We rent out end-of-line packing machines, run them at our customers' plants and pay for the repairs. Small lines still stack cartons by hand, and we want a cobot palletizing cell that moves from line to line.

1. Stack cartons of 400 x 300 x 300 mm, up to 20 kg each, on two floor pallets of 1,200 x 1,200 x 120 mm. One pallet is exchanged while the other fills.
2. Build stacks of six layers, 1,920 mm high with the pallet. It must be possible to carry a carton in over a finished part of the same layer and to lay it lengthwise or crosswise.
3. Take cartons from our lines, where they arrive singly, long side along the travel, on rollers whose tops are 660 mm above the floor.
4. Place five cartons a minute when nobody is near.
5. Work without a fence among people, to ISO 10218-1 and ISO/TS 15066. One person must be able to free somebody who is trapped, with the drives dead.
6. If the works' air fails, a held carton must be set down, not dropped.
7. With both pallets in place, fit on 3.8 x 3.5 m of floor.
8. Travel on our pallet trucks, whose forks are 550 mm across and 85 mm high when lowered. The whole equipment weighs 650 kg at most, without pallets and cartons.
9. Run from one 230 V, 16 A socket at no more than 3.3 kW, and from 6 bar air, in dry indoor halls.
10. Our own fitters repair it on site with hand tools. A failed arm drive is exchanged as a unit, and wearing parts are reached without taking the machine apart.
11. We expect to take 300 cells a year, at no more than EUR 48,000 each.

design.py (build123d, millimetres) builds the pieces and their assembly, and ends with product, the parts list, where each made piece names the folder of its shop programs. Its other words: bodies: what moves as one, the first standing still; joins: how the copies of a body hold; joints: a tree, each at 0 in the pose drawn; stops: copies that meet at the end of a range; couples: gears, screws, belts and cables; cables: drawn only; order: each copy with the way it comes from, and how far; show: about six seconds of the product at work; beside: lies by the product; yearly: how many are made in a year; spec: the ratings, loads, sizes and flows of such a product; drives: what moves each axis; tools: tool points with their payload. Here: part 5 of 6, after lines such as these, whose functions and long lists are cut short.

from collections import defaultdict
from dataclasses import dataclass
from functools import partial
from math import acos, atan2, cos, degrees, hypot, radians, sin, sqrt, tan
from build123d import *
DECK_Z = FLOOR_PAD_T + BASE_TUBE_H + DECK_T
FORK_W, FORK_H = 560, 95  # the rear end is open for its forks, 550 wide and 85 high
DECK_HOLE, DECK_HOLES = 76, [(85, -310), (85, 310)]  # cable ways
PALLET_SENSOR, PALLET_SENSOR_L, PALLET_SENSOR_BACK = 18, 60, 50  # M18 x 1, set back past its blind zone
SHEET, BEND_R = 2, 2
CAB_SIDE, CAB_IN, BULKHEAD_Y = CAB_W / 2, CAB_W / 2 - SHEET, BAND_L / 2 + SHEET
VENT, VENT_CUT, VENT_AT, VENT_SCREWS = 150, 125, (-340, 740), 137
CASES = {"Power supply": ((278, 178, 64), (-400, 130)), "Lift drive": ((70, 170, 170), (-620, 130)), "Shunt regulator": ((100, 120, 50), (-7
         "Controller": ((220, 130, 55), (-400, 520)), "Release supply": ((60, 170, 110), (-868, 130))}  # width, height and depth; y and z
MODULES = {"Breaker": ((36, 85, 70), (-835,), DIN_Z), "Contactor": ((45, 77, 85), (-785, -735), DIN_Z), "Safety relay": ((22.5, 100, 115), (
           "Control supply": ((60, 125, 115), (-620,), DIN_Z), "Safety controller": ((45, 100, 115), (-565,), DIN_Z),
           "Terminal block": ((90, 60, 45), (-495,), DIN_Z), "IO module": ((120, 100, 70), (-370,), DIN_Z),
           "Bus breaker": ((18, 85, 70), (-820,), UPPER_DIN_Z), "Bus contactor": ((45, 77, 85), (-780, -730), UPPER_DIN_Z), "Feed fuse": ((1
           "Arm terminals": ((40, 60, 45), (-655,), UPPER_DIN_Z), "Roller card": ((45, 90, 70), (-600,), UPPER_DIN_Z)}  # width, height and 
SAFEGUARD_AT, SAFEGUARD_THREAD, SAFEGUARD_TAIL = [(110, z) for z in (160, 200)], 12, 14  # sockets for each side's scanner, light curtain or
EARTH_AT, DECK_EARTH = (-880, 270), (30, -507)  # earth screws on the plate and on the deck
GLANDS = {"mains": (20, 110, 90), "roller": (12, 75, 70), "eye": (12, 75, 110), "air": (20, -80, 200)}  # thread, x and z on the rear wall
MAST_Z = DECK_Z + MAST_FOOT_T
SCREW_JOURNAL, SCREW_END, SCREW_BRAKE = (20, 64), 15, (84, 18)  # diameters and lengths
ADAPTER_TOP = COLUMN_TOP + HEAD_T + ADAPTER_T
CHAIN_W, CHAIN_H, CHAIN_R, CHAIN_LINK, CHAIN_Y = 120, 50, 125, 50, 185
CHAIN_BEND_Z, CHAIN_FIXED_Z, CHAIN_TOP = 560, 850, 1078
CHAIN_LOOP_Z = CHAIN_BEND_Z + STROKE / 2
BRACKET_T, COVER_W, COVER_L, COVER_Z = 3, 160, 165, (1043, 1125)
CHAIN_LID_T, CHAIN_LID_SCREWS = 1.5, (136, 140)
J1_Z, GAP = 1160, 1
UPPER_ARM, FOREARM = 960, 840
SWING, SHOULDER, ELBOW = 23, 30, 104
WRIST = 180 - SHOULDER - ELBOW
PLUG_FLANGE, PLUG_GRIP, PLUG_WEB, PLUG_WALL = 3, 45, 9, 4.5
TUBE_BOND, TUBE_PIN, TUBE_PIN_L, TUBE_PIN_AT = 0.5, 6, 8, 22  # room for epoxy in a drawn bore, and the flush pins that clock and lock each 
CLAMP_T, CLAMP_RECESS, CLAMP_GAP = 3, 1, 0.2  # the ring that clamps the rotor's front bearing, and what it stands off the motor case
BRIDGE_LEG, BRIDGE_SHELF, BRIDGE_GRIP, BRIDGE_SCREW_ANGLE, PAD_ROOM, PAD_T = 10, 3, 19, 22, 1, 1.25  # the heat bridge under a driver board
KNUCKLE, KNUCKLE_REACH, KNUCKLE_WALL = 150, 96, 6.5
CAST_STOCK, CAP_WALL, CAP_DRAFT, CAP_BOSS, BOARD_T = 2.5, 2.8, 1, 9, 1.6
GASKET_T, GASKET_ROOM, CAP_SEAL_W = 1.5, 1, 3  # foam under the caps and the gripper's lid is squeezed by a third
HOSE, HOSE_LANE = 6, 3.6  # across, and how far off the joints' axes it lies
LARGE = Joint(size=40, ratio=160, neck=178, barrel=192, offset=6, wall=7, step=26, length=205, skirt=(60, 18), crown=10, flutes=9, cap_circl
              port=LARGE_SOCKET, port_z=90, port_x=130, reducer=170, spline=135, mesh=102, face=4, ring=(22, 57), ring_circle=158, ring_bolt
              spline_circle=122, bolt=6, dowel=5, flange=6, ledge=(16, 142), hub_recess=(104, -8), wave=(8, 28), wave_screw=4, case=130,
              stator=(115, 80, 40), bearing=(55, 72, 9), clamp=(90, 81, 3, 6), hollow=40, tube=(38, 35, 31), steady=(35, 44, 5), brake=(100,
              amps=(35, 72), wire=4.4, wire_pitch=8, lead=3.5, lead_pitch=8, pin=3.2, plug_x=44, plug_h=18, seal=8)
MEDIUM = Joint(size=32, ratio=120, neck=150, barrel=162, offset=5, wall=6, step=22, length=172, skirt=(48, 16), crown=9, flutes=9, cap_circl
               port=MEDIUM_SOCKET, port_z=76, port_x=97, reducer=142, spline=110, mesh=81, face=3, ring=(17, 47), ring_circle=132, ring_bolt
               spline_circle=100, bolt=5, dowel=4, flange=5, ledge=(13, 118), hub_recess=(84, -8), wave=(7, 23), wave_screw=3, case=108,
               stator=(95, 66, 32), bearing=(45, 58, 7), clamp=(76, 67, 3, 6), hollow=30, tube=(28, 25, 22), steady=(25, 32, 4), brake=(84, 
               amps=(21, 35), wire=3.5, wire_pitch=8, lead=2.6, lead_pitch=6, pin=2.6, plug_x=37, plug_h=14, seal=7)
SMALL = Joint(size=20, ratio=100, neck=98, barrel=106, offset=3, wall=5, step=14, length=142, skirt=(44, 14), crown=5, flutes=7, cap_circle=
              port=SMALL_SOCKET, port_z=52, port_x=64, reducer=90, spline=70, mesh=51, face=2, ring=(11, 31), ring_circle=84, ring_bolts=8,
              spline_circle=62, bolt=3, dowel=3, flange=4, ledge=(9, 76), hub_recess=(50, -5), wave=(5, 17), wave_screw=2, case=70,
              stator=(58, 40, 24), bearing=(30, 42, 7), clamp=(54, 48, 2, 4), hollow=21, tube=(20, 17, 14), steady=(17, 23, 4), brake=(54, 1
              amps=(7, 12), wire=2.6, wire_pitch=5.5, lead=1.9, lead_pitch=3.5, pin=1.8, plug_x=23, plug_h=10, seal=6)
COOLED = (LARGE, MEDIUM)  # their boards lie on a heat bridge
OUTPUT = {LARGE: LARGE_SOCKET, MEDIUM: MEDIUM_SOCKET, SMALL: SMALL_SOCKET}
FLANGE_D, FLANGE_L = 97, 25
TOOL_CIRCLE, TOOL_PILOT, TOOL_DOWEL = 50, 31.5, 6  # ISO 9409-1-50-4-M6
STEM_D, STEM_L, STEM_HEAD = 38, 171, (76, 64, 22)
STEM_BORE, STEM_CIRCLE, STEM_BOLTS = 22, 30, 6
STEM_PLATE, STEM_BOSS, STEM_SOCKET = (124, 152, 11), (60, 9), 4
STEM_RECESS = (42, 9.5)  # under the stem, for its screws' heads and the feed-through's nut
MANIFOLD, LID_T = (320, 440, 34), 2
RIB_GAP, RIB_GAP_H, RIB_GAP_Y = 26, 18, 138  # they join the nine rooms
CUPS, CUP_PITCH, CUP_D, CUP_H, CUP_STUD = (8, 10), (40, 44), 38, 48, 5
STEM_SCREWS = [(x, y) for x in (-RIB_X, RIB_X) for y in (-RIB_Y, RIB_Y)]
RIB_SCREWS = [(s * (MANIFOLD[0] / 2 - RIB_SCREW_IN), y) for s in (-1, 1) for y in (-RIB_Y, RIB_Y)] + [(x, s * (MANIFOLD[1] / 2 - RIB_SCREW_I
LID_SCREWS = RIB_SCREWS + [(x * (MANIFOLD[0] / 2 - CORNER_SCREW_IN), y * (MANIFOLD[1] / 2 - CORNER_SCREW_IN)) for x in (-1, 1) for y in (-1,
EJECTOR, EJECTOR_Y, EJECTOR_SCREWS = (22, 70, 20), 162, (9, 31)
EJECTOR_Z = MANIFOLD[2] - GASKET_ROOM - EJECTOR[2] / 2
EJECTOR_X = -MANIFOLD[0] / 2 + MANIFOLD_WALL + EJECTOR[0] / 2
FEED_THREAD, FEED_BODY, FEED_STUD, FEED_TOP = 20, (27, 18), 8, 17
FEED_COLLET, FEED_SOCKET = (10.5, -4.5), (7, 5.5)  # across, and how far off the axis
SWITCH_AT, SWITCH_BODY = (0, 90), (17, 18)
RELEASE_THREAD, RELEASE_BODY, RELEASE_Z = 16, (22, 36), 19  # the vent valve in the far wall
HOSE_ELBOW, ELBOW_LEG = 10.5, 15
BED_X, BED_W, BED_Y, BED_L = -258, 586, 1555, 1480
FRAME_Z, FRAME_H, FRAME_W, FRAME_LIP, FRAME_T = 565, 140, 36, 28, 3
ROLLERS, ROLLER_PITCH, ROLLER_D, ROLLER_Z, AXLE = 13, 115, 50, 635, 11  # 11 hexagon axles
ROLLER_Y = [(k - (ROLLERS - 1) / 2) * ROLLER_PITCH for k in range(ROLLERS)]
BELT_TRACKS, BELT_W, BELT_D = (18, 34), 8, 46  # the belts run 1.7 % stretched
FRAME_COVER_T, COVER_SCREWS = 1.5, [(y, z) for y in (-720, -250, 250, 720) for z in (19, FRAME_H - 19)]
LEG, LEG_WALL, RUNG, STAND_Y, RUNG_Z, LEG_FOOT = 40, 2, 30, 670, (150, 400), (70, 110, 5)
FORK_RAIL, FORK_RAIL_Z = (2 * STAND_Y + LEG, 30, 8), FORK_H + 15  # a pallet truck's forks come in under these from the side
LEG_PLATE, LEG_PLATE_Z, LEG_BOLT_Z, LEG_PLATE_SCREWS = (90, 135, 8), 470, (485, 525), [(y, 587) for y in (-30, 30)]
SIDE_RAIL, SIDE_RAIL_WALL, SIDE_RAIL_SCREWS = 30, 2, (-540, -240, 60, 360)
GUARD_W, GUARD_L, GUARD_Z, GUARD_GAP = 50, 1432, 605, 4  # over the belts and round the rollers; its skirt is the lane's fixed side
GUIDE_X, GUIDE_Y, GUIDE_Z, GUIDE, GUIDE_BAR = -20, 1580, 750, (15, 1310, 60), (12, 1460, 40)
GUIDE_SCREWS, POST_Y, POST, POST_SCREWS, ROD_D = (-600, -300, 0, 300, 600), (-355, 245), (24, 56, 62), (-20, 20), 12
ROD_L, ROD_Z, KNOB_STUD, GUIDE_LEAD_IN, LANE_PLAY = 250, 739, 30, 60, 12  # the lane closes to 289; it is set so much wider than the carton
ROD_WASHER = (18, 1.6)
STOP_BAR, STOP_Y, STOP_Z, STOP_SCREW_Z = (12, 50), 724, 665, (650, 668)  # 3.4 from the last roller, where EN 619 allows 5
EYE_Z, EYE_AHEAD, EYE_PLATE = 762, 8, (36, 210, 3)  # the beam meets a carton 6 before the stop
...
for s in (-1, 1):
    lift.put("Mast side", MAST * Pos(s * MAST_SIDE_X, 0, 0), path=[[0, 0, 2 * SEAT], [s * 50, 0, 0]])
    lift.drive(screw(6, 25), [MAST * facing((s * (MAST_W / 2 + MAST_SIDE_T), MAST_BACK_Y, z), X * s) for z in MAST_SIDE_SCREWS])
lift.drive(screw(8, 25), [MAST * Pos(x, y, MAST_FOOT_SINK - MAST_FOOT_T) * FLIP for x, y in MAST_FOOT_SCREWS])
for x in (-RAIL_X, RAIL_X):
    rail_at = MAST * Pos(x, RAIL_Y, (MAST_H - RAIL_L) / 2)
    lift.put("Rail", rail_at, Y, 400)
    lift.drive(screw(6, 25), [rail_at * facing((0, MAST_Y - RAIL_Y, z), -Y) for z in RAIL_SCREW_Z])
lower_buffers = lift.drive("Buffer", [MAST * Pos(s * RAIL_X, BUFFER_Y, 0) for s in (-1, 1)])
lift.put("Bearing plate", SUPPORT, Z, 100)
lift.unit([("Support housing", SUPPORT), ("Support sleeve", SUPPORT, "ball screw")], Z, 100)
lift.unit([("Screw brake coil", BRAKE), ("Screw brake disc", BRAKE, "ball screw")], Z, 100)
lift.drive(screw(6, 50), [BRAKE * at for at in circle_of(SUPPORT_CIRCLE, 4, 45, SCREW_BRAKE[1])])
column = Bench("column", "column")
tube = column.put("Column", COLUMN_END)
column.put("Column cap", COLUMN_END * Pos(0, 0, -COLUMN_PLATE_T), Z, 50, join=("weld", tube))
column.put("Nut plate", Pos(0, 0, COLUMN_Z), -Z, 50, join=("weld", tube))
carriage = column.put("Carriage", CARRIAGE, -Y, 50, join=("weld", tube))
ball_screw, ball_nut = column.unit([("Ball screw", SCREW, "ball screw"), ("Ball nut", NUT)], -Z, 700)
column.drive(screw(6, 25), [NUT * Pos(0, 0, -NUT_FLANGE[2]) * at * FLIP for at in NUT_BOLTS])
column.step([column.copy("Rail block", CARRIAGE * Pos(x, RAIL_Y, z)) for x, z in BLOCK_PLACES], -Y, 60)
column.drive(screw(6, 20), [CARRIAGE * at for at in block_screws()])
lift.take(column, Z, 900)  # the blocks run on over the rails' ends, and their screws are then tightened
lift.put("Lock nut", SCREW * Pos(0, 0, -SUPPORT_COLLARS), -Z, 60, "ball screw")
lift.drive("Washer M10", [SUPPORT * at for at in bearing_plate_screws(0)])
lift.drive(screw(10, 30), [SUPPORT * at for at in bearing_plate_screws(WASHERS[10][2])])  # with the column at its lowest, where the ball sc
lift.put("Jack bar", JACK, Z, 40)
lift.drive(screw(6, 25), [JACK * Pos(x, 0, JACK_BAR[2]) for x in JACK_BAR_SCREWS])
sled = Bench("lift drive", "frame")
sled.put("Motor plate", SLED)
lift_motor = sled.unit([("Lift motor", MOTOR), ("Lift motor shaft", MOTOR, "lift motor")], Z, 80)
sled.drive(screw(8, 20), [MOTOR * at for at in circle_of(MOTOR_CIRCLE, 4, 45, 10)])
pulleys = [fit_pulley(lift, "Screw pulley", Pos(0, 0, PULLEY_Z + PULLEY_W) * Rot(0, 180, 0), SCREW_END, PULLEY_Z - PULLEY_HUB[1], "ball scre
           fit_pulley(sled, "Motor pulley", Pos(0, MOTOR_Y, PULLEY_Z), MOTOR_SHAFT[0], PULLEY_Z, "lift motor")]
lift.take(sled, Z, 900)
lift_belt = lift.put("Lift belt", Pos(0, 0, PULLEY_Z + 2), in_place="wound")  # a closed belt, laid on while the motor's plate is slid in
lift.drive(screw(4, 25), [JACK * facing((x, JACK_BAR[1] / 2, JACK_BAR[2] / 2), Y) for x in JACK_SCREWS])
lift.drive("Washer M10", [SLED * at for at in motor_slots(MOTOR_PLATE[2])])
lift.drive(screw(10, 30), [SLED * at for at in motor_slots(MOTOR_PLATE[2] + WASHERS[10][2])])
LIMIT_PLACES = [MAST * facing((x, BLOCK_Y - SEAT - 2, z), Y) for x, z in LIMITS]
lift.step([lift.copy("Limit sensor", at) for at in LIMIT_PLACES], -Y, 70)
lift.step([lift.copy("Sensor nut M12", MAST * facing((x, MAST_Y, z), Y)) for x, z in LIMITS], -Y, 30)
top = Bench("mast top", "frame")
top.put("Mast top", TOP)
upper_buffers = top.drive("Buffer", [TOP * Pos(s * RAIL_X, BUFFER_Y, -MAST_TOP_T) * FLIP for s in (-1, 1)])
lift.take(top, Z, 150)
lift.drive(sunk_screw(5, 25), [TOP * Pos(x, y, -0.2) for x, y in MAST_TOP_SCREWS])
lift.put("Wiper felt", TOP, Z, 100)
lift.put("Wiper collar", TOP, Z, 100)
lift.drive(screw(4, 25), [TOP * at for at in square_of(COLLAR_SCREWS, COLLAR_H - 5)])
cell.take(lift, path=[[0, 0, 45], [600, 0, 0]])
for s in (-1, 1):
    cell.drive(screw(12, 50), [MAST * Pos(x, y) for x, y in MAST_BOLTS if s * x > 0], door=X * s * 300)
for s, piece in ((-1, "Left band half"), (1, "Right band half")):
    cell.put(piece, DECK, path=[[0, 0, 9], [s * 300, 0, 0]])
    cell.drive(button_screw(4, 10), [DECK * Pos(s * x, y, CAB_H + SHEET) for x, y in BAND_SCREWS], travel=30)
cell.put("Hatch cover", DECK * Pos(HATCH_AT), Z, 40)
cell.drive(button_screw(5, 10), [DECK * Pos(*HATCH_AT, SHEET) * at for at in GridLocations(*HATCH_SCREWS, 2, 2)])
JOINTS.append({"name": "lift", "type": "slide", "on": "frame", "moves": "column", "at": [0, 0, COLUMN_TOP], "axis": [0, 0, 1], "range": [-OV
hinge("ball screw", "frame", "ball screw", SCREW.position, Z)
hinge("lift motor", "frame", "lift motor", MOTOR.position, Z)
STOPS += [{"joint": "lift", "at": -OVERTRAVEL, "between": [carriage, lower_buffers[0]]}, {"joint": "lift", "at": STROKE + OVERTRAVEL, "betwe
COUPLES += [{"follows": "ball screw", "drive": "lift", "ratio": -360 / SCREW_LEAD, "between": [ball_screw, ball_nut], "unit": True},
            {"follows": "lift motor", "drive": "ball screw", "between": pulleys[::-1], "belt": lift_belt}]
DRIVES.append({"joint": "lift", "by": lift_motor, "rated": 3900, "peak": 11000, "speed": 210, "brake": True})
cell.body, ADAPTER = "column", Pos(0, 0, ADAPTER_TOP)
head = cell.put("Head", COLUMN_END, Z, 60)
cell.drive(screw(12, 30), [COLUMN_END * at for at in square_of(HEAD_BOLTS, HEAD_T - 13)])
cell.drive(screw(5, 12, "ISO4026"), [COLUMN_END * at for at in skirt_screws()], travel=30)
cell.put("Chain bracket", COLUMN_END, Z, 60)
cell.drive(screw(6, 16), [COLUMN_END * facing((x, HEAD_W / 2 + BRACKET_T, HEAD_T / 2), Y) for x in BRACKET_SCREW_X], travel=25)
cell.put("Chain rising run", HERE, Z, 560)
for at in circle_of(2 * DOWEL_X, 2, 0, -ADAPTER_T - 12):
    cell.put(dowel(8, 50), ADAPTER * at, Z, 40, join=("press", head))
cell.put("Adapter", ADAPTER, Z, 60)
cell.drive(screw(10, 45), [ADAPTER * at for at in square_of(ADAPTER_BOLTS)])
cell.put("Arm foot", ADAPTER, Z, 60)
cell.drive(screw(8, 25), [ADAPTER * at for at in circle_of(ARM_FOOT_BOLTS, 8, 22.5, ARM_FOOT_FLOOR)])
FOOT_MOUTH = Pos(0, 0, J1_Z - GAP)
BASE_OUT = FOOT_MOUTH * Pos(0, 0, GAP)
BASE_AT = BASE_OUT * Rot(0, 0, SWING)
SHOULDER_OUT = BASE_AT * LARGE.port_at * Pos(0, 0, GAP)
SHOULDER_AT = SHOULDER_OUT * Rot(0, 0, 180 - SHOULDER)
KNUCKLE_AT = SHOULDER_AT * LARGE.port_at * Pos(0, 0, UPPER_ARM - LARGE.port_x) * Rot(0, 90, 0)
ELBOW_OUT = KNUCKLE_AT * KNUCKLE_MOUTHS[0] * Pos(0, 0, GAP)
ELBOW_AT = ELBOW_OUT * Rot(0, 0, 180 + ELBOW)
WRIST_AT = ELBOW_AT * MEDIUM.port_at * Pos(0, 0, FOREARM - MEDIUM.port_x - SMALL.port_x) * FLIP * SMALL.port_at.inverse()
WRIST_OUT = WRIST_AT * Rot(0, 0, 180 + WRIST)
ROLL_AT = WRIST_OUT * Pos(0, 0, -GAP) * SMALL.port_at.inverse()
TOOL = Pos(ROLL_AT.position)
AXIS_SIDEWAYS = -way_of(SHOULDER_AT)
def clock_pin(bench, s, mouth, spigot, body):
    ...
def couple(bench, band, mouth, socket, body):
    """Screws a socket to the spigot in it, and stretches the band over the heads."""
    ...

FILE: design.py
def build_joint(name, j, at, out, body, output, parent, axis, pose, speed, hub=None):
    """One joint, still without its cap but ready to couple; body carries its housing, output its hub."""
    ratio, (rated, peak) = (BASE_RATIO, BASE_TORQUE) if name == "base" else (j.ratio, RATINGS[j][2])
    n, rotor, rear, far = j.size, f"{name} rotor", way_of(at), j.length + 20
    up = lambda z: at * Pos(0, 0, z)
    motor = Bench(f"{name} motor", body)
    case = motor.put(f"Motor case {n}", at)
    front_bearing = motor.unit([(f"Bearing outer ring {n}", up(j.front_z)), (f"Bearing inner ring {n}", up(j.front_z), rotor)], rear, far)
    motor.put(f"Bearing clamp {n}", up(j.clamp_z), rear, far)
    motor.drive(sunk_screw(j.clamp[2], 2 * j.clamp[2] + 4), [at * p for p in clamp_screws(j, j.clamp_z + CLAMP_T)])
    stator = motor.put(f"Stator {n}", up(j.stator_z), rear, far, join=("glue", case))
    shaft = motor.put(f"Rotor shaft {n}", at, rear, far, rotor, ("press", front_bearing[1]))
    magnets = motor.put(f"Magnet ring {n}", up(j.stator_z + 4), rear, far, rotor, ("glue", shaft))
    rear_bearing = motor.unit([(f"Bearing outer ring {n}", up(j.rear_z)), (f"Bearing inner ring {n}", up(j.rear_z), rotor)], rear, far)
    motor.put(f"Wave spring {n}", up(j.rear_z + j.bearing[2]), rear, far)
    motor.put(f"End plate {n}", at, rear, far)
    JOINS.extend([[front_bearing[0], case, "press"], [rear_bearing[1], shaft, "press"]])
    motor.drive(standoff(j.post, j.reader_z - j.brake_z, j.brake_z - j.case_end + j.post + 2, 2 * j.post - 1), [at * p for p in circle_of(j.post_circle, 4, 45, j.brake_z)])
    motor.unit([(f"Brake coil {n}", up(j.brake_z)), (f"Brake disc {n}", up(j.brake_z), rotor)], rear, far)
    motor.drive(screw(j.brake[3], 25 if j is LARGE else 20), [at * p for p in circle_of(j.brake[2], 3, 60, j.brake_z + j.brake[1])])
    steady_at, (rotor_screw, output_screw) = up(j.shaft_end - j.steady[2]), code_screws(j, (5, 3))
    steady = motor.unit([(f"Steady outer ring {n}", steady_at, rotor), (f"Steady inner ring {n}", steady_at, output)], rear, 40)
    JOINS.append([steady[0], shaft, "press"])
    motor.put(f"Rotor code ring {n}", up(j.shaft_end), rear, 40, rotor)
    motor.drive(screw(3, 5, "ISO4026"), [up(j.shaft_end) * rotor_screw], rotor)
    motor.put(f"Rotor sleeve {n}", at, -rear, 80, rotor)
    flexspline, spline, wave = motor.unit(zip(reducer(j, ratio), (at, out, at), (body, output, rotor)), -rear, 80)
    motor.drive(screw(j.wave_screw, 4 * j.wave_screw), [at * p * FLIP for p in circle_of(j.wave_circle, 4, 45, j.wave[1] - 3 - wave_grip(j))], rotor)

    joint = Bench(f"{name} joint", body)
    housing = joint.put(f"Housing {n}", at)
    joint.take(motor, -rear, far)
    joint.drive(screw(j.bolt, j.seat - j.ring[0] + {6: 14, 5: 10, 3: 6}[j.bolt]), [at * p * FLIP for p in circle_of(j.ring_circle, j.ring_bolts, 180 / j.ring_bolts, j.ring[0])], travel=100)
    joint.put(f"Lip seal {n}", at, -rear, 40, join=("press", housing))
    joint.put(dowel(j.dowel, 2 * j.dowel), out * spline_dowel(j, j.face + j.dowel + 1) * FLIP, -rear, 40, output, ("press", spline))
    core = Bench(f"{name} output", output)
    hub_copy = core.put(hub or f"Hub {n}", out)
    core.put(f"Cable tube {n}", out, rear, 40, join=("glue", hub_copy))
    if not hub:
        clock_pin(core, OUTPUT[j], out * Pos(0, 0, -GAP), hub_copy, output)
    joint.take(core, -rear, far)
    joint.drive(screw(j.bolt, {6: 25, 5: 20, 3: 12}[j.bolt]), [out * p * FLIP for p in spline_bolts(j, j.face - 2 * j.bolt)], output)
    joint.put(f"Output code ring {n}", up(j.shaft_end), rear, 80, output)
    joint.drive(screw(3, 3, "ISO4026"), [up(j.shaft_end) * output_screw], output, j.barrel / 2)
    joint.put(f"Encoder reader {n}", up(j.reader_z), rear, 80)
    if j in COOLED:
        bridge = joint.put(f"Heat bridge {n}", up(j.brake_z), rear, 80)
        joint.drive(screw(3, 25), [at * p for p in bridge_screws(j, j.brake_z + BRIDGE_GRIP)])
        joint.put(f"Gap pad {n}", up(j.board_z - PAD_ROOM), rear, 80, join=("glue", bridge))
    driver = Bench(f"{name} driver", body)
    board = driver.put(f"Driver board {n}", up(j.board_z))
    for piece, angle, radius in ((f"Bus plug {n}", 180, j.plug_x), (f"Bus plug {n}", 0, j.plug_x), (f"Motor plug {n}", 90, j.phase_y), ("Brake plug", 270, j.phase_y)):
        driver.put(piece, at * Rot(0, 0, angle) * Pos(radius, 0, j.board_z + BOARD_T), rear, 30, join=("solder", board))
    driver.put("Encoder socket", at * Pos(j.header_x, 0, j.board_z), -rear, 30, join=("solder", board))
    joint.take(driver, rear, 80)
    joint.drive(screw(j.post, 2 * j.post + 6), [at * p for p in circle_of(j.post_circle, 4, 45, j.board_z + BOARD_T)])
    for place, length in cap_posts(j):
        joint.drive(standoff(3, length, 5.5, 5), [at * place])
    joint.put(f"Cap seal {n}", at * j.rim, rear, 80, join=("glue", housing))

    child = output if parent == body else body
    hinge(name, parent, child, at.position, axis, range=[-180 - pose, 180 - pose])  # the controller keeps the arm off itself and off the cabinet
    hinge(rotor, body, rotor, at.position, axis)
    COUPLES.append({"follows": rotor, "drive": name, "ratio": (ratio + 1) * (1 if parent == body else -1), "between": [wave, flexspline if child == body else spline], "unit": True})
    DRIVES.append({"joint": name, "by": [stator, magnets], "rated": rated, "peak": peak, "speed": speed, "brake": True})
    return joint, housing


def build_tube(name, body, tube, plugs):
    """A tube with a plug bonded into each end, and pinned while the glue is wet."""
    bench = Bench(f"{name} tube", body)
    tube = bench.put(tube, plugs[0][1] * Pos(0, 0, PLUG_FLANGE))
    for piece, mouth in plugs:
        plug = bench.put(piece, mouth, -way_of(mouth), 80, join=("glue", tube))
        for at in tube_pins(PLUGS[piece][1], PLUG_FLANGE + TUBE_PIN_AT):
            bench.put(dowel(TUBE_PIN, TUBE_PIN_L), mouth * at * Pos(0, 0, -TUBE_PIN_L), way_of(mouth * at), 30, join=("press", plug))
        clock_pin(bench, PLUGS[piece][0], mouth, plug, body)
    return bench


ARM = [(LARGE, BASE_AT, "turret"), (LARGE, SHOULDER_AT, "upper arm"), (MEDIUM, ELBOW_AT, "forearm"), (SMALL, WRIST_AT, "forearm"), (SMALL, ROLL_AT, "wrist")]
base_port, shoulder_port, elbow_port, wrist_port, roll_port = (at * j.port_at for j, at, _ in ARM)
hub_mouth, tube_mouth = (KNUCKLE_AT * mouth for mouth in KNUCKLE_MOUTHS)
arm, housing = build_joint("base", LARGE, BASE_AT, BASE_OUT, "turret", "column", "column", Z, SWING, 180)
joint, next_housing = build_joint("shoulder", LARGE, SHOULDER_AT, SHOULDER_OUT, "upper arm", "turret", "turret", AXIS_SIDEWAYS, SHOULDER, 120)
arm.take(joint, way_of(base_port), 60)
couple(arm, "Shoulder band", base_port, housing, "turret")
arm.take(build_tube("upper arm", "upper arm", "Upper arm tube", [("Shoulder plug", shoulder_port), ("Elbow plug", tube_mouth)]), way_of(shoulder_port), 60)
couple(arm, "Shoulder band", shoulder_port, next_housing, "upper arm")
knuckle = arm.put("Knuckle", KNUCKLE_AT, -way_of(tube_mouth), 60, "upper arm")
couple(arm, "Collar band", tube_mouth, knuckle, "upper arm")
joint, housing = build_joint("elbow", MEDIUM, ELBOW_AT, ELBOW_OUT, "forearm", "upper arm", "upper arm", AXIS_SIDEWAYS, ELBOW, 150)
arm.take(joint, way_of(hub_mouth), 60)
couple(arm, "Elbow band", hub_mouth, knuckle, "upper arm")
arm.take(build_tube("forearm", "forearm", "Forearm tube", [("Forearm plug", elbow_port), ("Wrist plug", wrist_port)]), way_of(elbow_port), 60)
couple(arm, "Forearm band", elbow_port, housing, "forearm")
joint, housing = build_joint("wrist", SMALL, WRIST_AT, WRIST_OUT, "forearm", "wrist", "forearm", AXIS_SIDEWAYS, WRIST, 210)
arm.take(joint, -way_of(wrist_port), 60)
couple(arm, "Wrist band", wrist_port, housing, "forearm")
joint, housing = build_joint("roll", SMALL, ROLL_AT, TOOL * Rot(0, 0, 22.5), "wrist", "gripper", "wrist", Z, -SWING, 210, "Tool flange")
arm.take(joint, -way_of(roll_port), 60)
couple(arm, "Wrist band", roll_port, housing, "wrist")
cell.take(arm, Z, 60)
couple(cell, "Foot band", FOOT_MOUTH, "Arm foot-1", "column")
cell.put("Chain cover", COLUMN_END, Y, 200)
cell.drive(button_screw(5, 16), [COLUMN_END * at for at in chain_screws(COVER_W)], travel=30)
cell.put("Chain lid", COLUMN_END * CHAIN_LID_AT, Y, 200)
cell.drive(button_screw(4, 6), [COLUMN_END * CHAIN_LID_AT * Pos(0, 0, CHAIN_LID_T) * at for at in GridLocations(*CHAIN_LID_SCREWS, 2, 2)], travel=10)

# The gripper comes with its hose and cable plugged in; they are drawn up through stem and roll joint, and coupled under that joint's cap.
STEM = TOOL * Pos(0, 0, -FLANGE_L)
LID_TOP = STEM * Pos(0, 0, STEM_SOCKET - STEM_L - STEM_BOSS[1] - STEM_PLATE[2])
LID_UNDER = LID_TOP * Pos(0, 0, -LID_T)
TUB = LID_UNDER * Pos(0, 0, -MANIFOLD[2])
CUP_FACE = spot(TUB, z=-CUP_H)
cell.body = "gripper"
cell.put(dowel(TOOL_DOWEL, 14), STEM * circle_of(TOOL_CIRCLE, 1, 90, -6)[0], -Z, 30, join=("press", "Tool flange-1"))
cell.put("Stem", STEM, -Z, 40)
cell.drive(screw(6, 30), [STEM * at * FLIP for at in circle_of(TOOL_CIRCLE, 4, 45, -STEM_HEAD[2])], travel=200)
cell.put("Stem plate", LID_TOP, -Z, 40)
cell.drive(screw(4, 16), [LID_TOP * at * FLIP for at in circle_of(STEM_CIRCLE, STEM_BOLTS, 0, STEM_RECESS[1])])
gripper, lid = Bench("gripper", "gripper"), Bench("lid", "gripper")
gripper.put("Manifold", TUB)
for s in (-1, 1):
    at = TUB * Pos(EJECTOR_X, s * EJECTOR_Y, EJECTOR_Z)
    gripper.put("Ejector", at, Z, 40)
    gripper.put("Check valve", at * SUCTION_PORT * FLIP, path=[[10, 0, 0], [0, 0, 40]])
gripper.put("Vent valve", TUB * VENT_VALVE, path=[[-10, 0, 0], [0, 0, 40]])
gripper.drive("Bonded seal", [TUB * at for at in ejector_screws()])
gripper.drive(button_screw(4, 12), [TUB * at * Pos(0, 0, 1) for at in ejector_screws()])
gripper.put("Manifold gasket", LID_UNDER * Pos(0, 0, -GASKET_ROOM), Z, 40)
gripper.drive("Shim", [LID_UNDER * Pos(x, y, -GASKET_ROOM) for x, y in STEM_SCREWS])
gripper.drive("Lid shim", [LID_UNDER * Pos(x, y, -GASKET_ROOM) for x, y in RIB_SCREWS])
lid.put("Manifold lid", LID_UNDER)
lid.put("Feed through", LID_UNDER, -Z, 30)
lid.put("Feed nut", LID_TOP * FLIP, Z, 30)
lid.put("Vacuum switch", LID_UNDER * Pos(SWITCH_AT), -Z, 30)
gripper.take(lid, Z, 60)
gripper.drive(button_screw(3, 8), [LID_TOP * Pos(x, y) for x, y in LID_SCREWS])
gripper.step([gripper.copy("Suction cup", TUB * at) for at in GridLocations(*CUP_PITCH, *CUPS)], -Z, 30)
cell.take(gripper, -Z, 60)
cell.drive(screw(6, 25), [LID_TOP * Pos(x, y, STEM_PLATE[2]) for x, y in STEM_SCREWS], travel=40)
COUPLER = ROLL_AT * Pos(HOSE_LANE, 0, SMALL.length - CAP_WALL - HOSE_ELBOW / 2 - 1) * Rot(0, 0, 20)
cell.put("Hose elbow", COUPLER, Z, 40, "wrist")
for j, at, body in ARM:
    cell.put(f"Cap {j.size}", at, way_of(at), 80, body)
    cell.drive(screw(3, 8), [at * place * Pos(0, 0, length + 3) for place, length in cap_posts(j)], body, 30)

# The conveyor.
BED = Pos(BED_X, BED_Y, 0)
NEAR, FAR = (BED * Rot(0, 0, turn) * Pos(BED_W / 2, 0, 0) for turn in (180, 0))
FRAME_TOP, DRIVEN = FRAME_Z + FRAME_H, ROLLERS // 2
conveyor = Bench("conveyor", "frame")


def conveyor_frame(word, side, *on_top):
    bench, at = Bench(f"{word} frame", "frame"), side * Pos(0, 0, FRAME_Z)
    frame = bench.put("Conveyor frame", at)
    for d, places in (frame_nuts()[what] for what in ("legs", "cover", *on_top)):
        bench.clinch(d, [at * place for place in places], frame, travel=8, door=Y * 1600)
    return bench


conveyor.take(conveyor_frame("near", NEAR, "rail"))
ROLLER_PLACES = [BED * facing((-BED_W / 2, y, ROLLER_Z), X, Y) for y in ROLLER_Y]
rollers = []
for k, at in enumerate(ROLLER_PLACES):
    piece = "Drive roller" if k == DRIVEN else "Roller"
    rollers.append(conveyor.unit([(f"{piece} axle", at), (piece, at, f"roller {k + 1}")], X, 40))
    hinge(f"roller {k + 1}", "frame", f"roller {k + 1}", at.position, X)
for k, at in enumerate(ROLLER_PLACES[:-1]):
    belt = conveyor.put("Roller belt", at * Pos(0, 0, BELT_TRACKS[k % 2]) * Rot(0, 0, -90), in_place="wound")  # slipped on before the far frame
    led, leader = (k, k + 1) if k < DRIVEN else (k + 1, k)
    COUPLES.append({"follows": f"roller {led + 1}", "drive": f"roller {leader + 1}", "between": [rollers[led][1], rollers[leader][1]], "belt": belt})
DRIVES.append({"joint": f"roller {DRIVEN + 1}", "by": rollers[DRIVEN], "rated": 3, "peak": 6, "speed": 900, "brake": False})
conveyor.take(conveyor_frame("far", FAR, "posts", "rail"), X, 40)
conveyor.put("Stop bar", BED * Pos(0, -STOP_Y, STOP_Z), -Y, 60)
conveyor.drive(screw(6, 16), [side * facing((FRAME_T, s * STOP_Y, z), X) for side, s in ((NEAR, 1), (FAR, -1)) for z in STOP_SCREW_Z])
for word, y in (("front", -STAND_Y), ("rear", STAND_Y)):
    stand, sides = Bench(f"{word} stand", "frame"), (NEAR * Pos(0, -y, 0), FAR * Pos(0, y, 0))
    legs = [stand.put("Leg", side * Pos(LEG / 2, 0, 0), Z) for side in sides]
    for z in RUNG_Z:
        stand.put("Rung", BED * facing((-BED_W / 2, y, z), X, Y), Y, 80, join=("weld", *legs))
    for side, leg in zip(sides, legs):
        stand.put("Leg foot", side * Pos(LEG / 2, 0, 0), -Z, 40, join=("weld", leg))
        stand.drive("Leg sleeve", [side * facing((LEG - LEG_WALL, 0, z), -X) for z in (*LEG_BOLT_Z, FORK_RAIL_Z)])
    for side in sides:
        conveyor.put("Leg plate", side * facing((0, 0, LEG_PLATE_MIDDLE), -X, -Y), -Z, 150)
        conveyor.drive(screw(6, 16), [side * facing((-LEG_PLATE[2], dy, z), -X) for dy, z in LEG_PLATE_SCREWS])
    conveyor.take(stand, Y * (y / STAND_Y), 200)
    conveyor.drive(screw(8, 50), [side * facing((LEG, 0, z), X) for side in sides for z in LEG_BOLT_Z])
for side in (NEAR, FAR):
    at = side * facing((0, 0, FORK_RAIL_Z), -X, -Y)
    conveyor.put("Fork rail", at, way_of(at), 200)
    conveyor.drive(screw(8, 50), [side * facing((LEG, s * STAND_Y, FORK_RAIL_Z), X) for s in (-1, 1)])
conveyor.put("Belt guard", NEAR, Z, 120)
EYE = NEAR * facing((FRAME_W + FRAME_COVER_T, COVER_SCREWS[-1][0], EYE_PLATE_MIDDLE), X, Y)
for side in (NEAR, FAR):
    conveyor.put("Frame cover", side * facing((FRAME_W, 0, FRAME_Z + FRAME_H / 2), X, Y), way_of(side * Rot(0, 90, 0)), 40)
    under_eye = [side is NEAR and y == COVER_SCREWS[-1][0] for y, _ in COVER_SCREWS]
    if side is NEAR:
        conveyor.put("Eye plate", EYE, -X, 40)
    conveyor.drive(button_screw(5, 10), [side * facing((FRAME_W + FRAME_COVER_T + EYE_PLATE[2] * more, y, FRAME_Z + z), X) for (y, z), more in zip(COVER_SCREWS, under_eye)])
EYE_FACE = EYE * Pos(-EYE_AHEAD, EYE_Z - EYE_PLATE_MIDDLE, -15) * FLIP
conveyor.put("Carton sensor", EYE_FACE, -X, 50)
conveyor.put("Sensor nut M12", EYE_FACE * Pos(0, 0, -15 - EYE_PLATE[2]), -X, 40)
conveyor.put("Side rail", NEAR * Pos(FRAME_W / 2, 0, FRAME_TOP + SHEET + SIDE_RAIL / 2), Z, 10)
conveyor.drive(screw(5, 10), [NEAR * Pos(FRAME_W / 2, y, FRAME_TOP + SHEET + SIDE_RAIL_WALL) for y in SIDE_RAIL_SCREWS])
conveyor.drive(button_screw(5, 8), [FAR * Pos(FRAME_W / 2, y, FRAME_TOP) for y in SIDE_RAIL_SCREWS])  # they close the threads for a rail on this side
POSTS, posts = [FAR * Pos(FRAME_W / 2, y, FRAME_TOP) for y in POST_Y], []
for at in POSTS:
    posts.append(conveyor.put("Guide post", at, Z, 40))
    conveyor.drive(screw(6, 70), [at * Pos(0, y, POST[2]) for y in POST_SCREWS], travel=90)
guide, bar_x, rods = Bench("guide", "guide"), GUIDE_X + GUIDE[0], []
ROD_STARTS = [facing((bar_x + GUIDE_BAR[0], BED_Y + y, ROD_Z), X) for y in POST_Y]
guide_bar = guide.put("Guide bar", Pos(bar_x + GUIDE_BAR[0] / 2, GUIDE_Y, GUIDE_Z))
for at in ROD_STARTS:
    rods.append(guide.put("Guide rod", at, X, 40))
    guide.drive(sunk_screw(6, 25), [at * Pos(0, 0, 0.2 - GUIDE_BAR[0]) * FLIP])
guide.put("Guide strip", Pos(GUIDE_X + GUIDE[0] / 2, GUIDE_Y, GUIDE_Z), -X, 40)
guide.drive(screw(4, 20), [facing((bar_x + GUIDE_BAR[0], GUIDE_Y + y, GUIDE_Z), X) for y in GUIDE_SCREWS])
conveyor.take(guide, -X, ROD_L)
rod_washers = conveyor.drive("Rod washer", [at * Pos(0, 0, ROD_L) for at in ROD_STARTS], "guide")
conveyor.drive(button_screw(6, 12), [at * Pos(0, 0, ROD_L + ROD_WASHER[1]) for at in ROD_STARTS], "guide")
knobs = conveyor.drive("Star knob", [at * Pos(0, 0, ROD_Z + ROD_D / 2 - FRAME_TOP) for at in POSTS])

GUIDE_OUT = POSTS[0].position.X - POST[0] / 2 - ROD_STARTS[0].position.X
GUIDE_IN = ROD_L - POST[0] - GUIDE_OUT
JOINTS.append({"name": "guide", "type": "slide", "on": "frame", "moves": "guide", "at": tidy(ROD_STARTS[0].position), "axis": [-1, 0, 0], "range": [-GUIDE_OUT, GUIDE_IN],
               "holds_by": [knobs[0], rods[0]]})
STOPS += [{"joint": "guide", "at": -GUIDE_OUT, "between": [guide_bar, posts[0]]}, {"joint": "guide", "at": GUIDE_IN, "between": [rod_washers[0], posts[0]]}]
cell.take(conveyor, Y, 300)

# What it works on: two pallets, two layers of cartons less two, and one carton on the cups.
cell.body = "frame"
MAINS_PLUG = facing((420, 830, 25), X)
cell.put("Mains plug", MAINS_PLUG, Z)
pallets = [cell.put("Pallet", Pos(s * PALLET_X, 0, 0), X * s) for s in (-1, 1)]
under = {}
for layer, turn in enumerate((0, 90)):
    w, l = CARTON[:2] if not turn else CARTON[1::-1]
    for at in GridLocations(w, l, PALLET // w, PALLET // l):
        x, y, _ = at.position
        if layer == 0 or x > -PALLET / 2 + w or y > 0:
            below = [name for (bx, by), name in under.items() if abs(bx - x) < 340 and abs(by - y) < 340] if layer else pallets[:1]
            name = cell.put("Carton", Pos(x - PALLET_X, y, PALLET_H + layer * CARTON[2]) * Rot(0, 0, turn), Z, 350, join=("rests", *below))
            if not layer:
                under[x, y] = name
cell.put("Carton", Pos(CUP_FACE - Z * CARTON[2]), -Z, 20, "gripper")


# ---------------------------------------------------------------- cables and hoses
def lead(d, finish, *runs):
    """A cable along straight runs (body, corner, corner, ...), its corners rounded to a little over three diameters; a fourth number 0 lets it hang free there."""
    corners = [(body, Vector(*tuple(p)[:3]), tuple(p)[3] if len(tuple(p)) > 3 else 3.05 * d) for body, *points in runs for p in points]
    ways = [(b[1] - a[1]).normalized() for a, b in zip(corners, corners[1:])]
    through = [(corners[0][0], corners[0][1], ways[0])]
    for (body, corner, radius), before, after in zip(corners[1:], ways, ways[1:]):
        back = radius * tan(radians(before.get_angle(after)) / 2)
        if radius:
            through += [(body, corner - before * back, before), (body, corner + after * back, after)] if back > 0.3 else [(body, corner, after)]
    through.append((corners[-1][0], corners[-1][1], ways[-1]))
    kept = [through[0], *(b for a, b in zip(through, through[1:]) if (b[1] - a[1]).length > 0.6 or b is through[-1])]
    CABLES.append({"d": d, "finish": finish, "through": [[body, tidy(p), tidy(way)] for body, p, way in kept]})


BUS = {-1: "red rubber", 0: "white rubber", 1: RUBBER, "air": "#2878d8 rubber", "release": "orange rubber"}  # 48 V, the signal cable, ground, the air hose, and the brakes' release cable
RELEASE_CABLE = 2  # five cores in FEP


def bore_lane(j, k):
    """Where a wire or the hose lies in the cable tube."""
    if k == "release":
        return 1.4, -j.wire - 2.8
    return (HOSE_LANE, 0) if k == "air" else (-2.2 - j.wire * (k == 0), k * (j.wire + 1.2))


def over_plug(j, k, side):
    """Out of a bus plug and up under the cap; the hose passes over both plugs, and the release cable loops through the brake's."""
    if k == "release":
        top = j.board_z + BOARD_T + BRAKE_PLUG[2]
        return [(side * RELEASE_CABLE, -j.phase_y, z) for z in (top, top + 3.3 * RELEASE_CABLE)], top + 3.3 * RELEASE_CABLE
    top = j.board_z + BOARD_T + j.plug_h
    return ([], top + 16) if k == "air" else ([(side * j.plug_x, k * j.wire_pitch, z) for z in (top, top + 3.3 * j.wire)], top + 3.3 * j.wire)


def shaft_side(link, k):
    j, at, body = link
    points, z = over_plug(j, k, -1)
    return [body, *(spot(at, *p) for p in (*points, (*bore_lane(j, k), z)))]


def port_side(link, k, toward=None):
    """Over the board's edge, down beside the motor and out of the port, in line with the next joint's tube."""
    j, at, body = link
    points, z = over_plug(j, k, 1)
    x = (j.board / 2 + j.barrel / 2 - j.wall - j.offset) / 2
    aside, in_port = {"air": (j.wire_pitch + 7, (0, 0, j.port_z + 8)), "release": (-j.wire_pitch - 5, (0, -11, j.port_z))}.get(k) or (0, (0, 6 * k, j.port_z))
    beside = (sqrt(x * x - aside ** 2), aside) if aside else (x, k * j.wire_pitch)
    _, y, low = spot(at.inverse() * toward[1], *bore_lane(toward[0], k)) if toward else in_port
    return [body, *(spot(at, *p) for p in (*points, (*beside, z), (x, y, low)))]


def round_the_edge(j, d, top):
    """The corners (y, z) of a lead's way up past the board's edge and down into a plug."""
    out, over = j.phase_y + 6.2 * d, top + 3.3 * d
    return [(out, j.board_z - 6), (out, over), (j.phase_y, over), (j.phase_y, top)]


def back(run):
    return [run[0], *run[:0:-1]]


def front_of(name, dy=0, dz=0, which=0):
    """A terminal on the front of a unit on the electrical plate."""
    (_, _, depth), place, *rail = CASES.get(name) or MODULES[name]
    y, z = (place[which], *rail) if rail else place
    return spot(DECK * on_plate(y + dy, z + dz, depth))


def lifted(terminal, x):
    return Vector(x, terminal.Y, terminal.Z)


def patch(d, finish, a, b, x=70):
    lead(d, finish, ("frame", a, lifted(a, x), lifted(b, x), b))


def to_device(d, terminal, at, tail, drop=35, x=100):
    lead(d, "grey rubber", ("frame", terminal, lifted(terminal, x), spot(at, z=-tail - drop), spot(at, z=-tail)))


def down_the_deck(terminal, lane):
    """From a terminal down through the front hole, and on between the forks and the cross bars; lane numbers the cables round the hole, twelve in an outer ring, then four in an inner one."""
    dx, dy, _ = spot(Rot(0, 0, 30 * lane if lane < 12 else 90 * lane + 45), 22 if lane < 12 else 10)
    (x, y), (rear_x, rear_y), z = *DECK_HOLES, FORK_H + 10 + dy / 4.5
    return [terminal, lifted(terminal, x + dx), (x + dx, y + dy, min(terminal.Z - 65, DECK_Z + 50)), (x + dx, y + dy, z)], (rear_x + dx, rear_y - dy), z


def to_the_rear(terminal, lane, height):
    points, rear, z = down_the_deck(terminal, lane)
    return [*points, (*rear, z), (*rear, height)]


def chain_loop(x):
    bottom = CHAIN_BEND_Z - CHAIN_R
    return [("frame", (x, CHAIN_FIXED_Y, CHAIN_LOOP_Z), (x, CHAIN_FIXED_Y, bottom, 0)), ("column", (x, CHAIN_Y, bottom, 0), (x, CHAIN_Y, CHAIN_BEND_Z))]


def up_the_chain(k):
    x = {-1: -9, 0: -3.5, 1: 2, "air": 8.5, "release": -14}[k]
    over, (tube_x, tube_y, _) = ADAPTER_TOP + (11.5 if k == "release" else 6.5), spot(BASE_AT, *bore_lane(LARGE, k))
    return [("frame", (x, CHAIN_FIXED_Y, CHAIN_FIXED_Z + 50)), *chain_loop(x), ("column", (x, CHAIN_Y, over), (tube_x, tube_y, over))]


def through_knuckle(k):
    return "upper arm", spot(ELBOW_AT, *bore_lane(MEDIUM, k), -GAP - KNUCKLE_REACH)


for s in (-1, 1):
    lead(16, "black plastic", *chain_loop(s * (CHAIN_W / 2 - 8)))
j1, j2, j3, j4, j5 = ARM


def through_the_arm(k, source, large, medium, small):
    """One lane from the cabinet to the last joint, plugged in at each board, with its three diameters."""
    lead(large, BUS[k], ("frame", *source), *up_the_chain(k), back(shaft_side(j1, k)))
    lead(large, BUS[k], port_side(j1, k, j2), back(shaft_side(j2, k)))
    lead(medium, BUS[k], port_side(j2, k), through_knuckle(k), back(shaft_side(j3, k)))
    lead(small, BUS[k], port_side(j3, k), back(port_side(j4, k)))
    lead(small, BUS[k], shaft_side(j4, k), back(port_side(j5, k, j4)))


for k in (-1, 0, 1):
    source = front_of("Arm terminals", 10, -15) if k == 0 else front_of("Shunt regulator", 20 * k, -20)
    through_the_arm(k, to_the_rear(source, k + 1, CHAIN_FIXED_Z + 50), LARGE.wire, MEDIUM.wire, SMALL.wire)
through_the_arm("release", [spot(SELECTOR, -5, 0, -40), spot(SELECTOR, -5, 0, -70), (60, 520, CHAIN_FIXED_Z + 50)], *[RELEASE_CABLE] * 3)
lead(SMALL.wire, "grey rubber", shaft_side(j5, 0), ("gripper", spot(LID_UNDER, FEED_SOCKET[1], 0, FEED_TOP)))
lead(HOSE, BUS["air"], ("frame", spot(VALVE, 0, 18, 13), spot(VALVE, 0, 120, 13), (90, 500, CHAIN_FIXED_Z - 150), (90, CHAIN_FIXED_Y, CHAIN_FIXED_Z + 50)), *up_the_chain("air"),
     shaft_side(j1, "air"), port_side(j1, "air", j2), shaft_side(j2, "air"), port_side(j2, "air"), through_knuckle("air"), shaft_side(j3, "air"), port_side(j3, "air"),
     back(port_side(j4, "air")), shaft_side(j4, "air"), back(port_side(j5, "air", j4)), ("wrist", spot(COUPLER, ELBOW_LEG)))
lead(HOSE, BUS["air"], ("wrist", spot(COUPLER, z=-ELBOW_LEG)), ("gripper", spot(LID_UNDER, FEED_COLLET[1], 0, FEED_TOP)))
switch_y, lane_z, tee_y = SWITCH_AT[1], MANIFOLD[2] - RIB_GAP_H / 2, FEED_BODY[0] / 2
for s in (-1, 1):
    corners = ((0, tee_y), (0, 40), (-20 * (s > 0), switch_y), (-8, RIB_GAP_Y), (EJECTOR_X + EJECTOR[0] / 2, RIB_GAP_Y))
    lead(HOSE, BUS["air"], ("gripper", *(spot(TUB, x, s * y, lane_z) for x, y in corners)))
lead(4, "grey rubber", ("gripper", spot(TUB, 6, tee_y, lane_z - 4), spot(TUB, 3, switch_y - SWITCH_BODY[0] / 2, lane_z - 4)))
for k in (-1, 1):
    corners = ((0, switch_y + SWITCH_BODY[0] / 2), (0, 112), (12, RIB_GAP_Y), (VENT_VALVE.position.X - RELEASE_BODY[1], RIB_GAP_Y))
    lead(1.6, BUS[k], ("gripper", *(spot(TUB, x, y, lane_z - 3 + k) for x, y in corners)))
for j, at, body in ARM:
    top = j.board_z + BOARD_T  # the motor's and the brake's leads go round the board's edge to their plugs
    for k, finish in ((-1, "blue rubber"), (0, "white rubber"), (1, "red rubber")):
        start = [spot(at, k * (j.lead + 0.5), j.stator[0] / 2 - 2.4, z) for z in (j.rear_z - 2, j.case_end + 1)]
        lead(j.lead, finish, (body, *start, *(spot(at, k * j.lead_pitch, y, z) for y, z in round_the_edge(j, j.lead, top + j.plug_h))))
    low, (edge, *over) = j.brake_z + j.brake[1] - 4, round_the_edge(j, 2, top + BRAKE_PLUG[2])
    lead(2, "yellow rubber", (body, *(spot(at, 0, -y, z) for y, z in ((j.brake[0] / 2, low), (edge[0], low), *over))))

# Mains 230 V 16 A: plug, terminals, isolator, breaker; from there to the control supply, and through both contactors to the 48 V supply and the lift drive.
# 48 V: power supply, 40 A breaker, both bus contactors, shunt regulator, cable chain, then from bus plug to bus plug of the five driver boards; the elbow's fuses the wrists at 20 A.
#   The signal cable beside it holds the controller's CAN pair, the brakes' feed and the gate drivers' feed; both feeds pass the 4 A fuse and an auxiliary contact of each bus contactor.
#   Each board drives its motor by three leads and its brake by one twin lead, and reads both encoders through the reader's header.
#   The bus ends at the vacuum switch, which also works the vent valve.
# 24 V 10 A: control supply to controller, screen, safety controller, safety relay, release supply, roller card and IO module; the module serves buttons, lamps, fan, valve and sensors, and starts the roller card.
#   Its brake output also releases the brake on the ball screw, which holds the column without the belt; the drive trips when the belt's load is lost.
# Stop, of category 1: both buttons' contacts and the safety controller's two outputs lie in series in the safety relay's two channels.
#   Its instant contacts cut the roller card's 24 V and have the controller ramp all axes down, at 5 m/s2 sideways and 3 upright: 0.9 s from the highest speed.
#   After 1 s its delayed contacts drop all four contactors and the lift drive's safe torque off, and the brakes, having lost their feed, close on a standing arm.
#   Only a power cut stops the arm on its brakes, with at most 1000 N m at the shoulder and 610 at the base; their reducers bear 1500 and 1400 for a moment.
#   The latching valve keeps the ejectors going, and the vent valve stays shut. The console's yellow button resets the stop.
# Safeguards, to ISO 10218-1 and ISO/TS 15066: the safety controller listens on the CAN pair to each encoder reader's own safety telegram, which the boards only pass on.
#   From it come each joint's place and speed, and its torque by the reducer's wind-up between the two encoders, checked against the motor's current.
#   Each socket on the rear wall has 24 V and two twin inputs for one side's scanner, light curtain or gate: one slows the arm, the other stops it.
#   Unless both sockets report their side clear, the cell keeps to 250 mm/s and stops at 110 N, and the lift stands still.
#   A socket with nothing plugged in leaves its stop input open, so the arm stands still.
#   Once a pallet is full, the controller sets the lift to 450, and only then lights that side's lamp for the exchange. The lift stays there while the lamp is lit.
# Brake release 48 V 1 A: the release supply's battery feeds the brakes at the arm terminals, behind the bus contactors, while the release button is held.
#   The key selector returns one brake's low side to it, by one core of the release cable, past that board's transistor; so one person frees one joint with all else dead.
#   With the key off its rest the safety controller keeps the drives off. A released shoulder or elbow sinks unless it is held.
# Earth: from the terminals to the electrical plate and the deck, and from the deck by a strap to each shell, side panel and door.
# Air 6 bar: regulator, inlet valve, receiver, valve, hose through the arm, tee, two ejectors, out through the lid. The vent valve lets the carton go.
#   If the works' air fails, the pressure switch trips at 5.5 bar; down to 3 bar the receiver feeds both ejectors for 10 s, and the carton is set down in 4.2 s at most,
#   or lowered straight in 5 s at the slow speed. The cups beside the carton shut tight, so only the board leaks: if the hose fails, the check valves keep
#   the grip for some seconds, not for good, and the vacuum switch has the carton lowered at once.
GLAND_AT = {name: spot(DECK * on_rear_wall(*p)) for name, (_, *p) in GLANDS.items()}
gland = GLAND_AT["mains"]
lead(9, RUBBER, ("frame", *to_the_rear(front_of("Terminal block", 30, -10), 3, gland.Z), gland - Y * 100, gland + Y * 110, (gland.X + 30, MAINS_PLUG.position.Y, 25), MAINS_PLUG.position))
for terminal, x in ((front_of("Terminal block", -30, 10), -12), (front_of("Breaker", 0, 15), 12)):
    lead(7, RUBBER, ("frame", terminal, lifted(terminal, 75), spot(ISOLATOR, x, 0, -120), spot(ISOLATOR, x, 0, -62)))
for y, lug, x in ((0, PLATE_LUG, 70), (-12, DECK_LUG, DECK_EARTH[0])):
    earth = front_of("Terminal block", y, -15)
    lead(3.5, "green rubber", ("frame", earth, lifted(earth, x), lifted(spot(lug, 40, 0, 40), x), spot(lug, 36, 0, 12), spot(lug, 16), spot(lug)))
for name, (body, lug) in STUD_LUGS.items():
    low, slack = DECK_LUGS[name], [spot(DECK_LUGS[name], -60, 0, 110)] * name.endswith("door")
    lead(3.5, "green rubber", (body, spot(lug), spot(lug, 14), spot(lug, 32, 0, 16)), ("frame", *slack, spot(low, 30, 0, 34), spot(low, 30), spot(low)))
patch(5, RUBBER, front_of("Breaker", -8, -15), front_of("Contactor", -8, 15), 0)
patch(5, RUBBER, front_of("Contactor", -8, -15), front_of("Contactor", -8, 15, 1), 0)
patch(5, RUBBER, front_of("Breaker", 8, -15), front_of("Control supply", -15, -15), 20)
patch(7, RUBBER, front_of("Contactor", -8, -15, 1), front_of("Power supply", -110, -50), 75)
patch(7, RUBBER, front_of("Contactor", 8, -15, 1), front_of("Lift drive", -15, 10), 85)
patch(LARGE.wire, BUS[1], front_of("Power supply", -80, -38), front_of("Shunt regulator", 20, -45), 64)
for a, b, x in ((front_of("Power supply", -80, -62), front_of("Bus breaker", 0, -15), 50), (front_of("Bus breaker", 0, 15), front_of("Bus contactor", -8, 15), -10),
                (front_of("Bus contactor", -8, -15), front_of("Bus contactor", -8, -15, 1), -10), (front_of("Bus contactor", -8, 15, 1), front_of("Shunt regulator", -20, -45), 42)):
    patch(LARGE.wire, BUS[-1], a, b, x)
for a, b in ((front_of("Bus breaker", 0, 3), front_of("Feed fuse", 0, 15)), (front_of("Feed fuse", 0, -15), front_of("Bus contactor", 4, 6)),
             (front_of("Bus contactor", 4, -6), front_of("Bus contactor", 4, -6, 1)), (front_of("Bus contactor", 4, 6, 1), front_of("Arm terminals", -10, 15))):
    patch(3, "orange rubber", a, b, -20)
patch(4, "#604090 rubber", front_of("Controller", -90, 20), front_of("Arm terminals", 10, 15), -10)
patch(4, "yellow rubber", front_of("Safety relay", -6, -10), front_of("Lift drive", 0, 25), 70)
patch(4, "blue rubber", front_of("Safety relay", -6, 19), front_of("Roller card", -12, -15), 20)
patch(3, "yellow rubber", front_of("Safety relay", -6, 3), front_of("Controller", -90, -10), 28)
patch(4, "yellow rubber", front_of("Safety relay", 6, -10), front_of("Safety controller", -15, -5), 45)
patch(3, "blue rubber", front_of("Control supply", 24, 8), front_of("Safety controller", -15, 17), 10)
patch(4, "#604090 rubber", front_of("Safety controller", -4, 17), front_of("Arm terminals", 10, 0), 55)
patch(5, "#604090 rubber", front_of("Safety controller", 12, 17), front_of("Controller", -70, -55), 30)
patch(3, "blue rubber", front_of("Control supply", -15, 15), front_of("Release supply", -15, 15), 58)
patch(3, "grey rubber", front_of("Safety controller", -15, -17), front_of("Release supply", 15, 0), 94)
patch(3, BUS["release"], front_of("Release supply", 0, 15), front_of("Arm terminals", -10, -15), 34)
patch(3, "grey rubber", front_of("IO module", -40, 0), front_of("Roller card", 12, 15), 5)
for which in (0, 1):
    patch(3, "blue rubber", front_of("Safety relay", 6, 20 - 4 * which), front_of("Bus contactor", 16, -15, which), 15)
    patch(3, "blue rubber", front_of("Safety relay", 0, 15 - 12 * which), front_of("Contactor", 12, 0, which), 10)
patch(3, "blue rubber", front_of("Control supply", 15, 15), front_of("Safety relay", 0, -15), 10)
patch(4, "blue rubber", front_of("Safety relay", 6, 9), front_of("IO module", -52, 0), 35)
patch(4, "blue rubber", front_of("Control supply", 15, 0), front_of("Controller", -90, -40), 20)
patch(4, "blue rubber", front_of("Control supply", 15, -15), front_of("IO module", -52, -15), 20)
patch(5, "#604090 rubber", front_of("Controller", 40, -40), front_of("IO module", 52, 0), -20)
patch(5, "#604090 rubber", front_of("Controller", -50, -40), front_of("Lift drive", 15, 10), 80)
to_device(6, front_of("Controller", 0, -10), SCREEN_PLACE, 38, 45, 0)
to_device(4, front_of("Safety relay", 0, -5), BUTTON_PLACES[-1], 40)
to_device(4.5, front_of("Safety controller", 4, 5), BUTTON_PLACES[-2], 40, 25, 110)
for k, at in enumerate(BUTTON_PLACES[:-2] + ACKNOWLEDGE_PLACES + LAMP_PLACES):
    to_device(4.5, front_of("IO module", -52 + 9 * k, 15), at, 40, 25, 110)
to_device(3, front_of("IO module", 30, 15), DECK * facing((-CAB_SIDE, *VENT_AT), -X), 37, 80, 110)
for k, at in enumerate(LIMIT_PLACES):
    to_device(4, front_of("IO module", 42 + 10 * k, 15), at, 66, 110, 125)
for lane, d, finish, x in ((4, 8, "orange rubber", -15), (5, 6, "#604090 rubber", 15)):
    lead(d, finish, ("frame", *to_the_rear(front_of("Lift drive", x, -20), lane, MAST_Z + 120), spot(MOTOR, x, 125, 120), spot(MOTOR, x, 68, 120)))
brake_side = Vector(SCREW_BRAKE[0] / 2, 0, BRAKE.position.Z + SCREW_BRAKE[1] / 2)
lead(4, "yellow rubber", ("frame", *to_the_rear(front_of("Lift drive", 0, -20), 10, MAST_Z + 60), (62, 255, MAST_Z + 60), (62, 60, MAST_Z + 60), (80, 30, brake_side.Z), (80, 0, brake_side.Z), brake_side))
lead(4, "grey rubber", ("frame", *to_the_rear(front_of("Safety relay", 6, -19), 12, DECK_Z + 160), (95, 520, DECK_Z + 300), (-100, 540, DECK_Z + 480), spot(REAR_STOP, z=-75), spot(REAR_STOP, z=-40)))
lead(4, BUS["release"], ("frame", *to_the_rear(front_of("Release supply", 0, -20), 14, DECK_Z + 120), (120, 540, DECK_Z + 300), spot(RELEASE_BUTTON, 5, 0, -75), spot(RELEASE_BUTTON, 5, 0, -40)))
lead(4, BUS["release"], ("frame", *(spot(at, x, 0, z) for at, x, z in ((RELEASE_BUTTON, -5, -40), (RELEASE_BUTTON, -5, -60), (SELECTOR, 5, -60), (SELECTOR, 5, -40)))))
lead(5, "yellow rubber", ("frame", *to_the_rear(front_of("Safety controller", 12, -17), 15, SAFEGUARDS[0].position.Z), *(spot(SAFEGUARDS[0], 2, 0, z) for z in (-80, -SAFEGUARD_TAIL))))
lead(4, "yellow rubber", ("frame", *(spot(SAFEGUARDS[k], -3, 0, z) for k, z in ((0, -SAFEGUARD_TAIL), (0, -40), (1, -40), (1, -SAFEGUARD_TAIL)))))
lead(4, "grey rubber", ("frame", *to_the_rear(front_of("IO module", 10, -15), 13, DECK_Z + 220), (85, PRESSURE_SWITCH.position.Y, DECK_Z + 310), spot(PRESSURE_SWITCH, z=85), spot(PRESSURE_SWITCH, z=45)))
lead(4, "grey rubber", ("frame", *to_the_rear(front_of("IO module", -35, -15), 6, DECK_Z + 180), (75, 500, DECK_Z + 250), spot(VALVE, 55, 0, 90), spot(VALVE, 55, 0, 30)))
gland = GLAND_AT["roller"]
axle_end, eye_tail = spot(ROLLER_PLACES[DRIVEN], z=BED_W + 10), spot(EYE_FACE, z=-40)
lead(5, "grey rubber", ("frame", *to_the_rear(front_of("Roller card", 12, -15), 7, gland.Z), gland - Y * 100, gland + Y * 90,
                        (axle_end.X + 17, 770, ROLLER_Z), axle_end + X * 17, axle_end))
gland = GLAND_AT["eye"]
lead(5, "grey rubber", ("frame", *to_the_rear(front_of("IO module", -5, -15), 8, gland.Z), gland - Y * 100, gland + Y * 120,
                        (eye_tail.X - 20, 780, 400), eye_tail - X * 20, eye_tail))
for s, window in zip((-1, 1), SENSOR_WINDOWS):
    points, _, z = down_the_deck(front_of("IO module", 22 + 8 * s, -15), 10 + s)
    tail = spot(window, z=-PALLET_SENSOR_BACK - PALLET_SENSOR_L)
    lead(4, "grey rubber", ("frame", *points, (s * 150, -250, z), tail - X * s * 50, tail))
gland = GLAND_AT["air"]
lead(8, BUS["air"], ("frame", spot(REGULATOR, 35, 0, 30), spot(REGULATOR, 75, 0, 30), gland + Vector(40, 80, 60), gland + Y * 80, gland - Y * 40, spot(INLET, gland.X - INLET.position.X, 55, 90), spot(INLET, z=90), spot(INLET, z=30)))
lead(8, BUS["air"], ("frame", spot(OUTLET, z=20), spot(OUTLET, z=50), spot(OUTLET, 56, 50, 50), spot(VALVE, 0, -62, 60), spot(VALVE, 0, -62, 13), spot(VALVE, 0, -18, 13)))


# ---------------------------------------------------------------- the show
def aim(x, y, z, turn, lift):
    """Joint values that bring the cups' middle to x, y, z, with the gripper plumb and turned by so much."""
    sideways, shoulder_z = -AXIS_SIDEWAYS.dot(Vector(CUP_FACE.X, CUP_FACE.Y)), J1_Z + LARGE.port_z
    out, up = sqrt(x * x + y * y - sideways ** 2), z + WRIST_AT.position.Z - CUP_FACE.Z - shoulder_z - lift
    swing = (degrees(atan2(y, x) - atan2(out, sideways)) + 180) % 360 - 180
    elbow = degrees(acos((out * out + up * up - UPPER_ARM ** 2 - FOREARM ** 2) / (2 * UPPER_ARM * FOREARM)))
    shoulder = degrees(atan2(out, up) - atan2(FOREARM * sin(radians(elbow)), UPPER_ARM + FOREARM * cos(radians(elbow))))
    values = {"lift": lift, "base": swing - SWING, "shoulder": shoulder - SHOULDER, "elbow": elbow - ELBOW, "wrist": SHOULDER + ELBOW - shoulder - elbow, "roll": turn - swing + SWING}
    return {name: round(value, 2) + 0 for name, value in values.items()}


FREE_PLACE, STACK_TOP = (-PALLET_X - PALLET / 2 + CARTON[1] / 2 - 3, -CARTON[0] / 2 - 3), PALLET_H + 2 * CARTON[2]

LANE = NEAR.position.X + GUARD_W, CARTON[0] + LANE_PLAY - 2  # its fixed side, and its width as set
PICK, PICK_Z = (LANE[0] + LANE[1] / 2, BED_Y - STOP_Y + STOP_BAR[0] / 2 + CARTON[1] / 2 + 2), ROLLER_Z + ROLLER_D / 2 + CARTON[2] + 1  # in the lane, against the stop
SHOW = [{"move": {**aim(*PICK, CUP_FACE.Z, 0, 0), "guide": GUIDE_X - sum(LANE), f"roller {DRIVEN + 1}": 360}, "seconds": 0.6},
        {"move": aim(*PICK, PICK_Z, 0, 0), "seconds": 0.5},
        {"move": aim(*PICK, PICK_Z, 0, 0) | {"lift": 260}, "seconds": 1.3},
        {"move": aim(*PICK, 1500, 0, 260), "seconds": 0.5},
        {"move": aim(*FREE_PLACE, STACK_TOP + 340, 270, 130), "seconds": 1.2},
        {"move": aim(FREE_PLACE[0] - 25, FREE_PLACE[1] - 15, STACK_TOP + 170, 270, 0), "seconds": 0.7},
        {"move": aim(*FREE_PLACE, STACK_TOP + 1, 270, 0), "seconds": 0.5},
        {"move": aim(FREE_PLACE[0] - 25, FREE_PLACE[1] - 15, STACK_TOP + 430, 270, 0), "seconds": 0.6},
        {"move": {**aim(*CUP_FACE, 0, 0), "guide": 0, f"roller {DRIVEN + 1}": 1080}, "seconds": 1.2}]


def copies(piece):
    shape = MAKERS[piece]()
    return [at * shape for at in PLACES[piece]]


if __name__ == "__main__":
    assembly = Compound(children=[
        *copies("Base tube"),  # Base tube
        *copies("Cross tube"),  # Cross tube
        *copies("Cross bar"),  # Cross bar
        *copies("Base end"),  # Base end
        *copies("Fork end"),  # Fork end
        *copies("Deck"),  # Deck
        *copies("Floor pad"),  # Floor pad
        *copies("Pallet sensor"),  # Pallet sensor
        *copies("Sensor nut M18"),  # Sensor nut M18
        *copies("Foot spacer"),  # Foot spacer
        *copies("Angle foot"),  # Angle foot
        *copies("Cap screw M10x30"),  # Cap screw M10x30
        *copies("Lock washer"),  # Lock washer
        *copies("Earth lug"),  # Earth lug
        *copies("Cap screw M5x10"),  # Cap screw M5x10
        *copies("Deck grommet"),  # Deck grommet
        *copies("Receiver"),  # Receiver
        *copies("Outlet fitting"),  # Outlet fitting
        *copies("Pressure switch"),  # Pressure switch
        *copies("Inlet valve"),  # Inlet valve
        *copies("Console skin"),  # Console skin
        *copies("Front bulkhead"),  # Front bulkhead
        *copies("Console cheek"),  # Console cheek
        *copies("Door stop"),  # Door stop
        *copies("Door foam"),  # Door foam
        *copies("Clinch nut M4"),  # Clinch nut M4
        *copies("Earth stud"),  # Earth stud
        *copies("Nut M5"),  # Nut M5
        *copies("Louvre"),  # Louvre
        *copies("Fan"),  # Fan
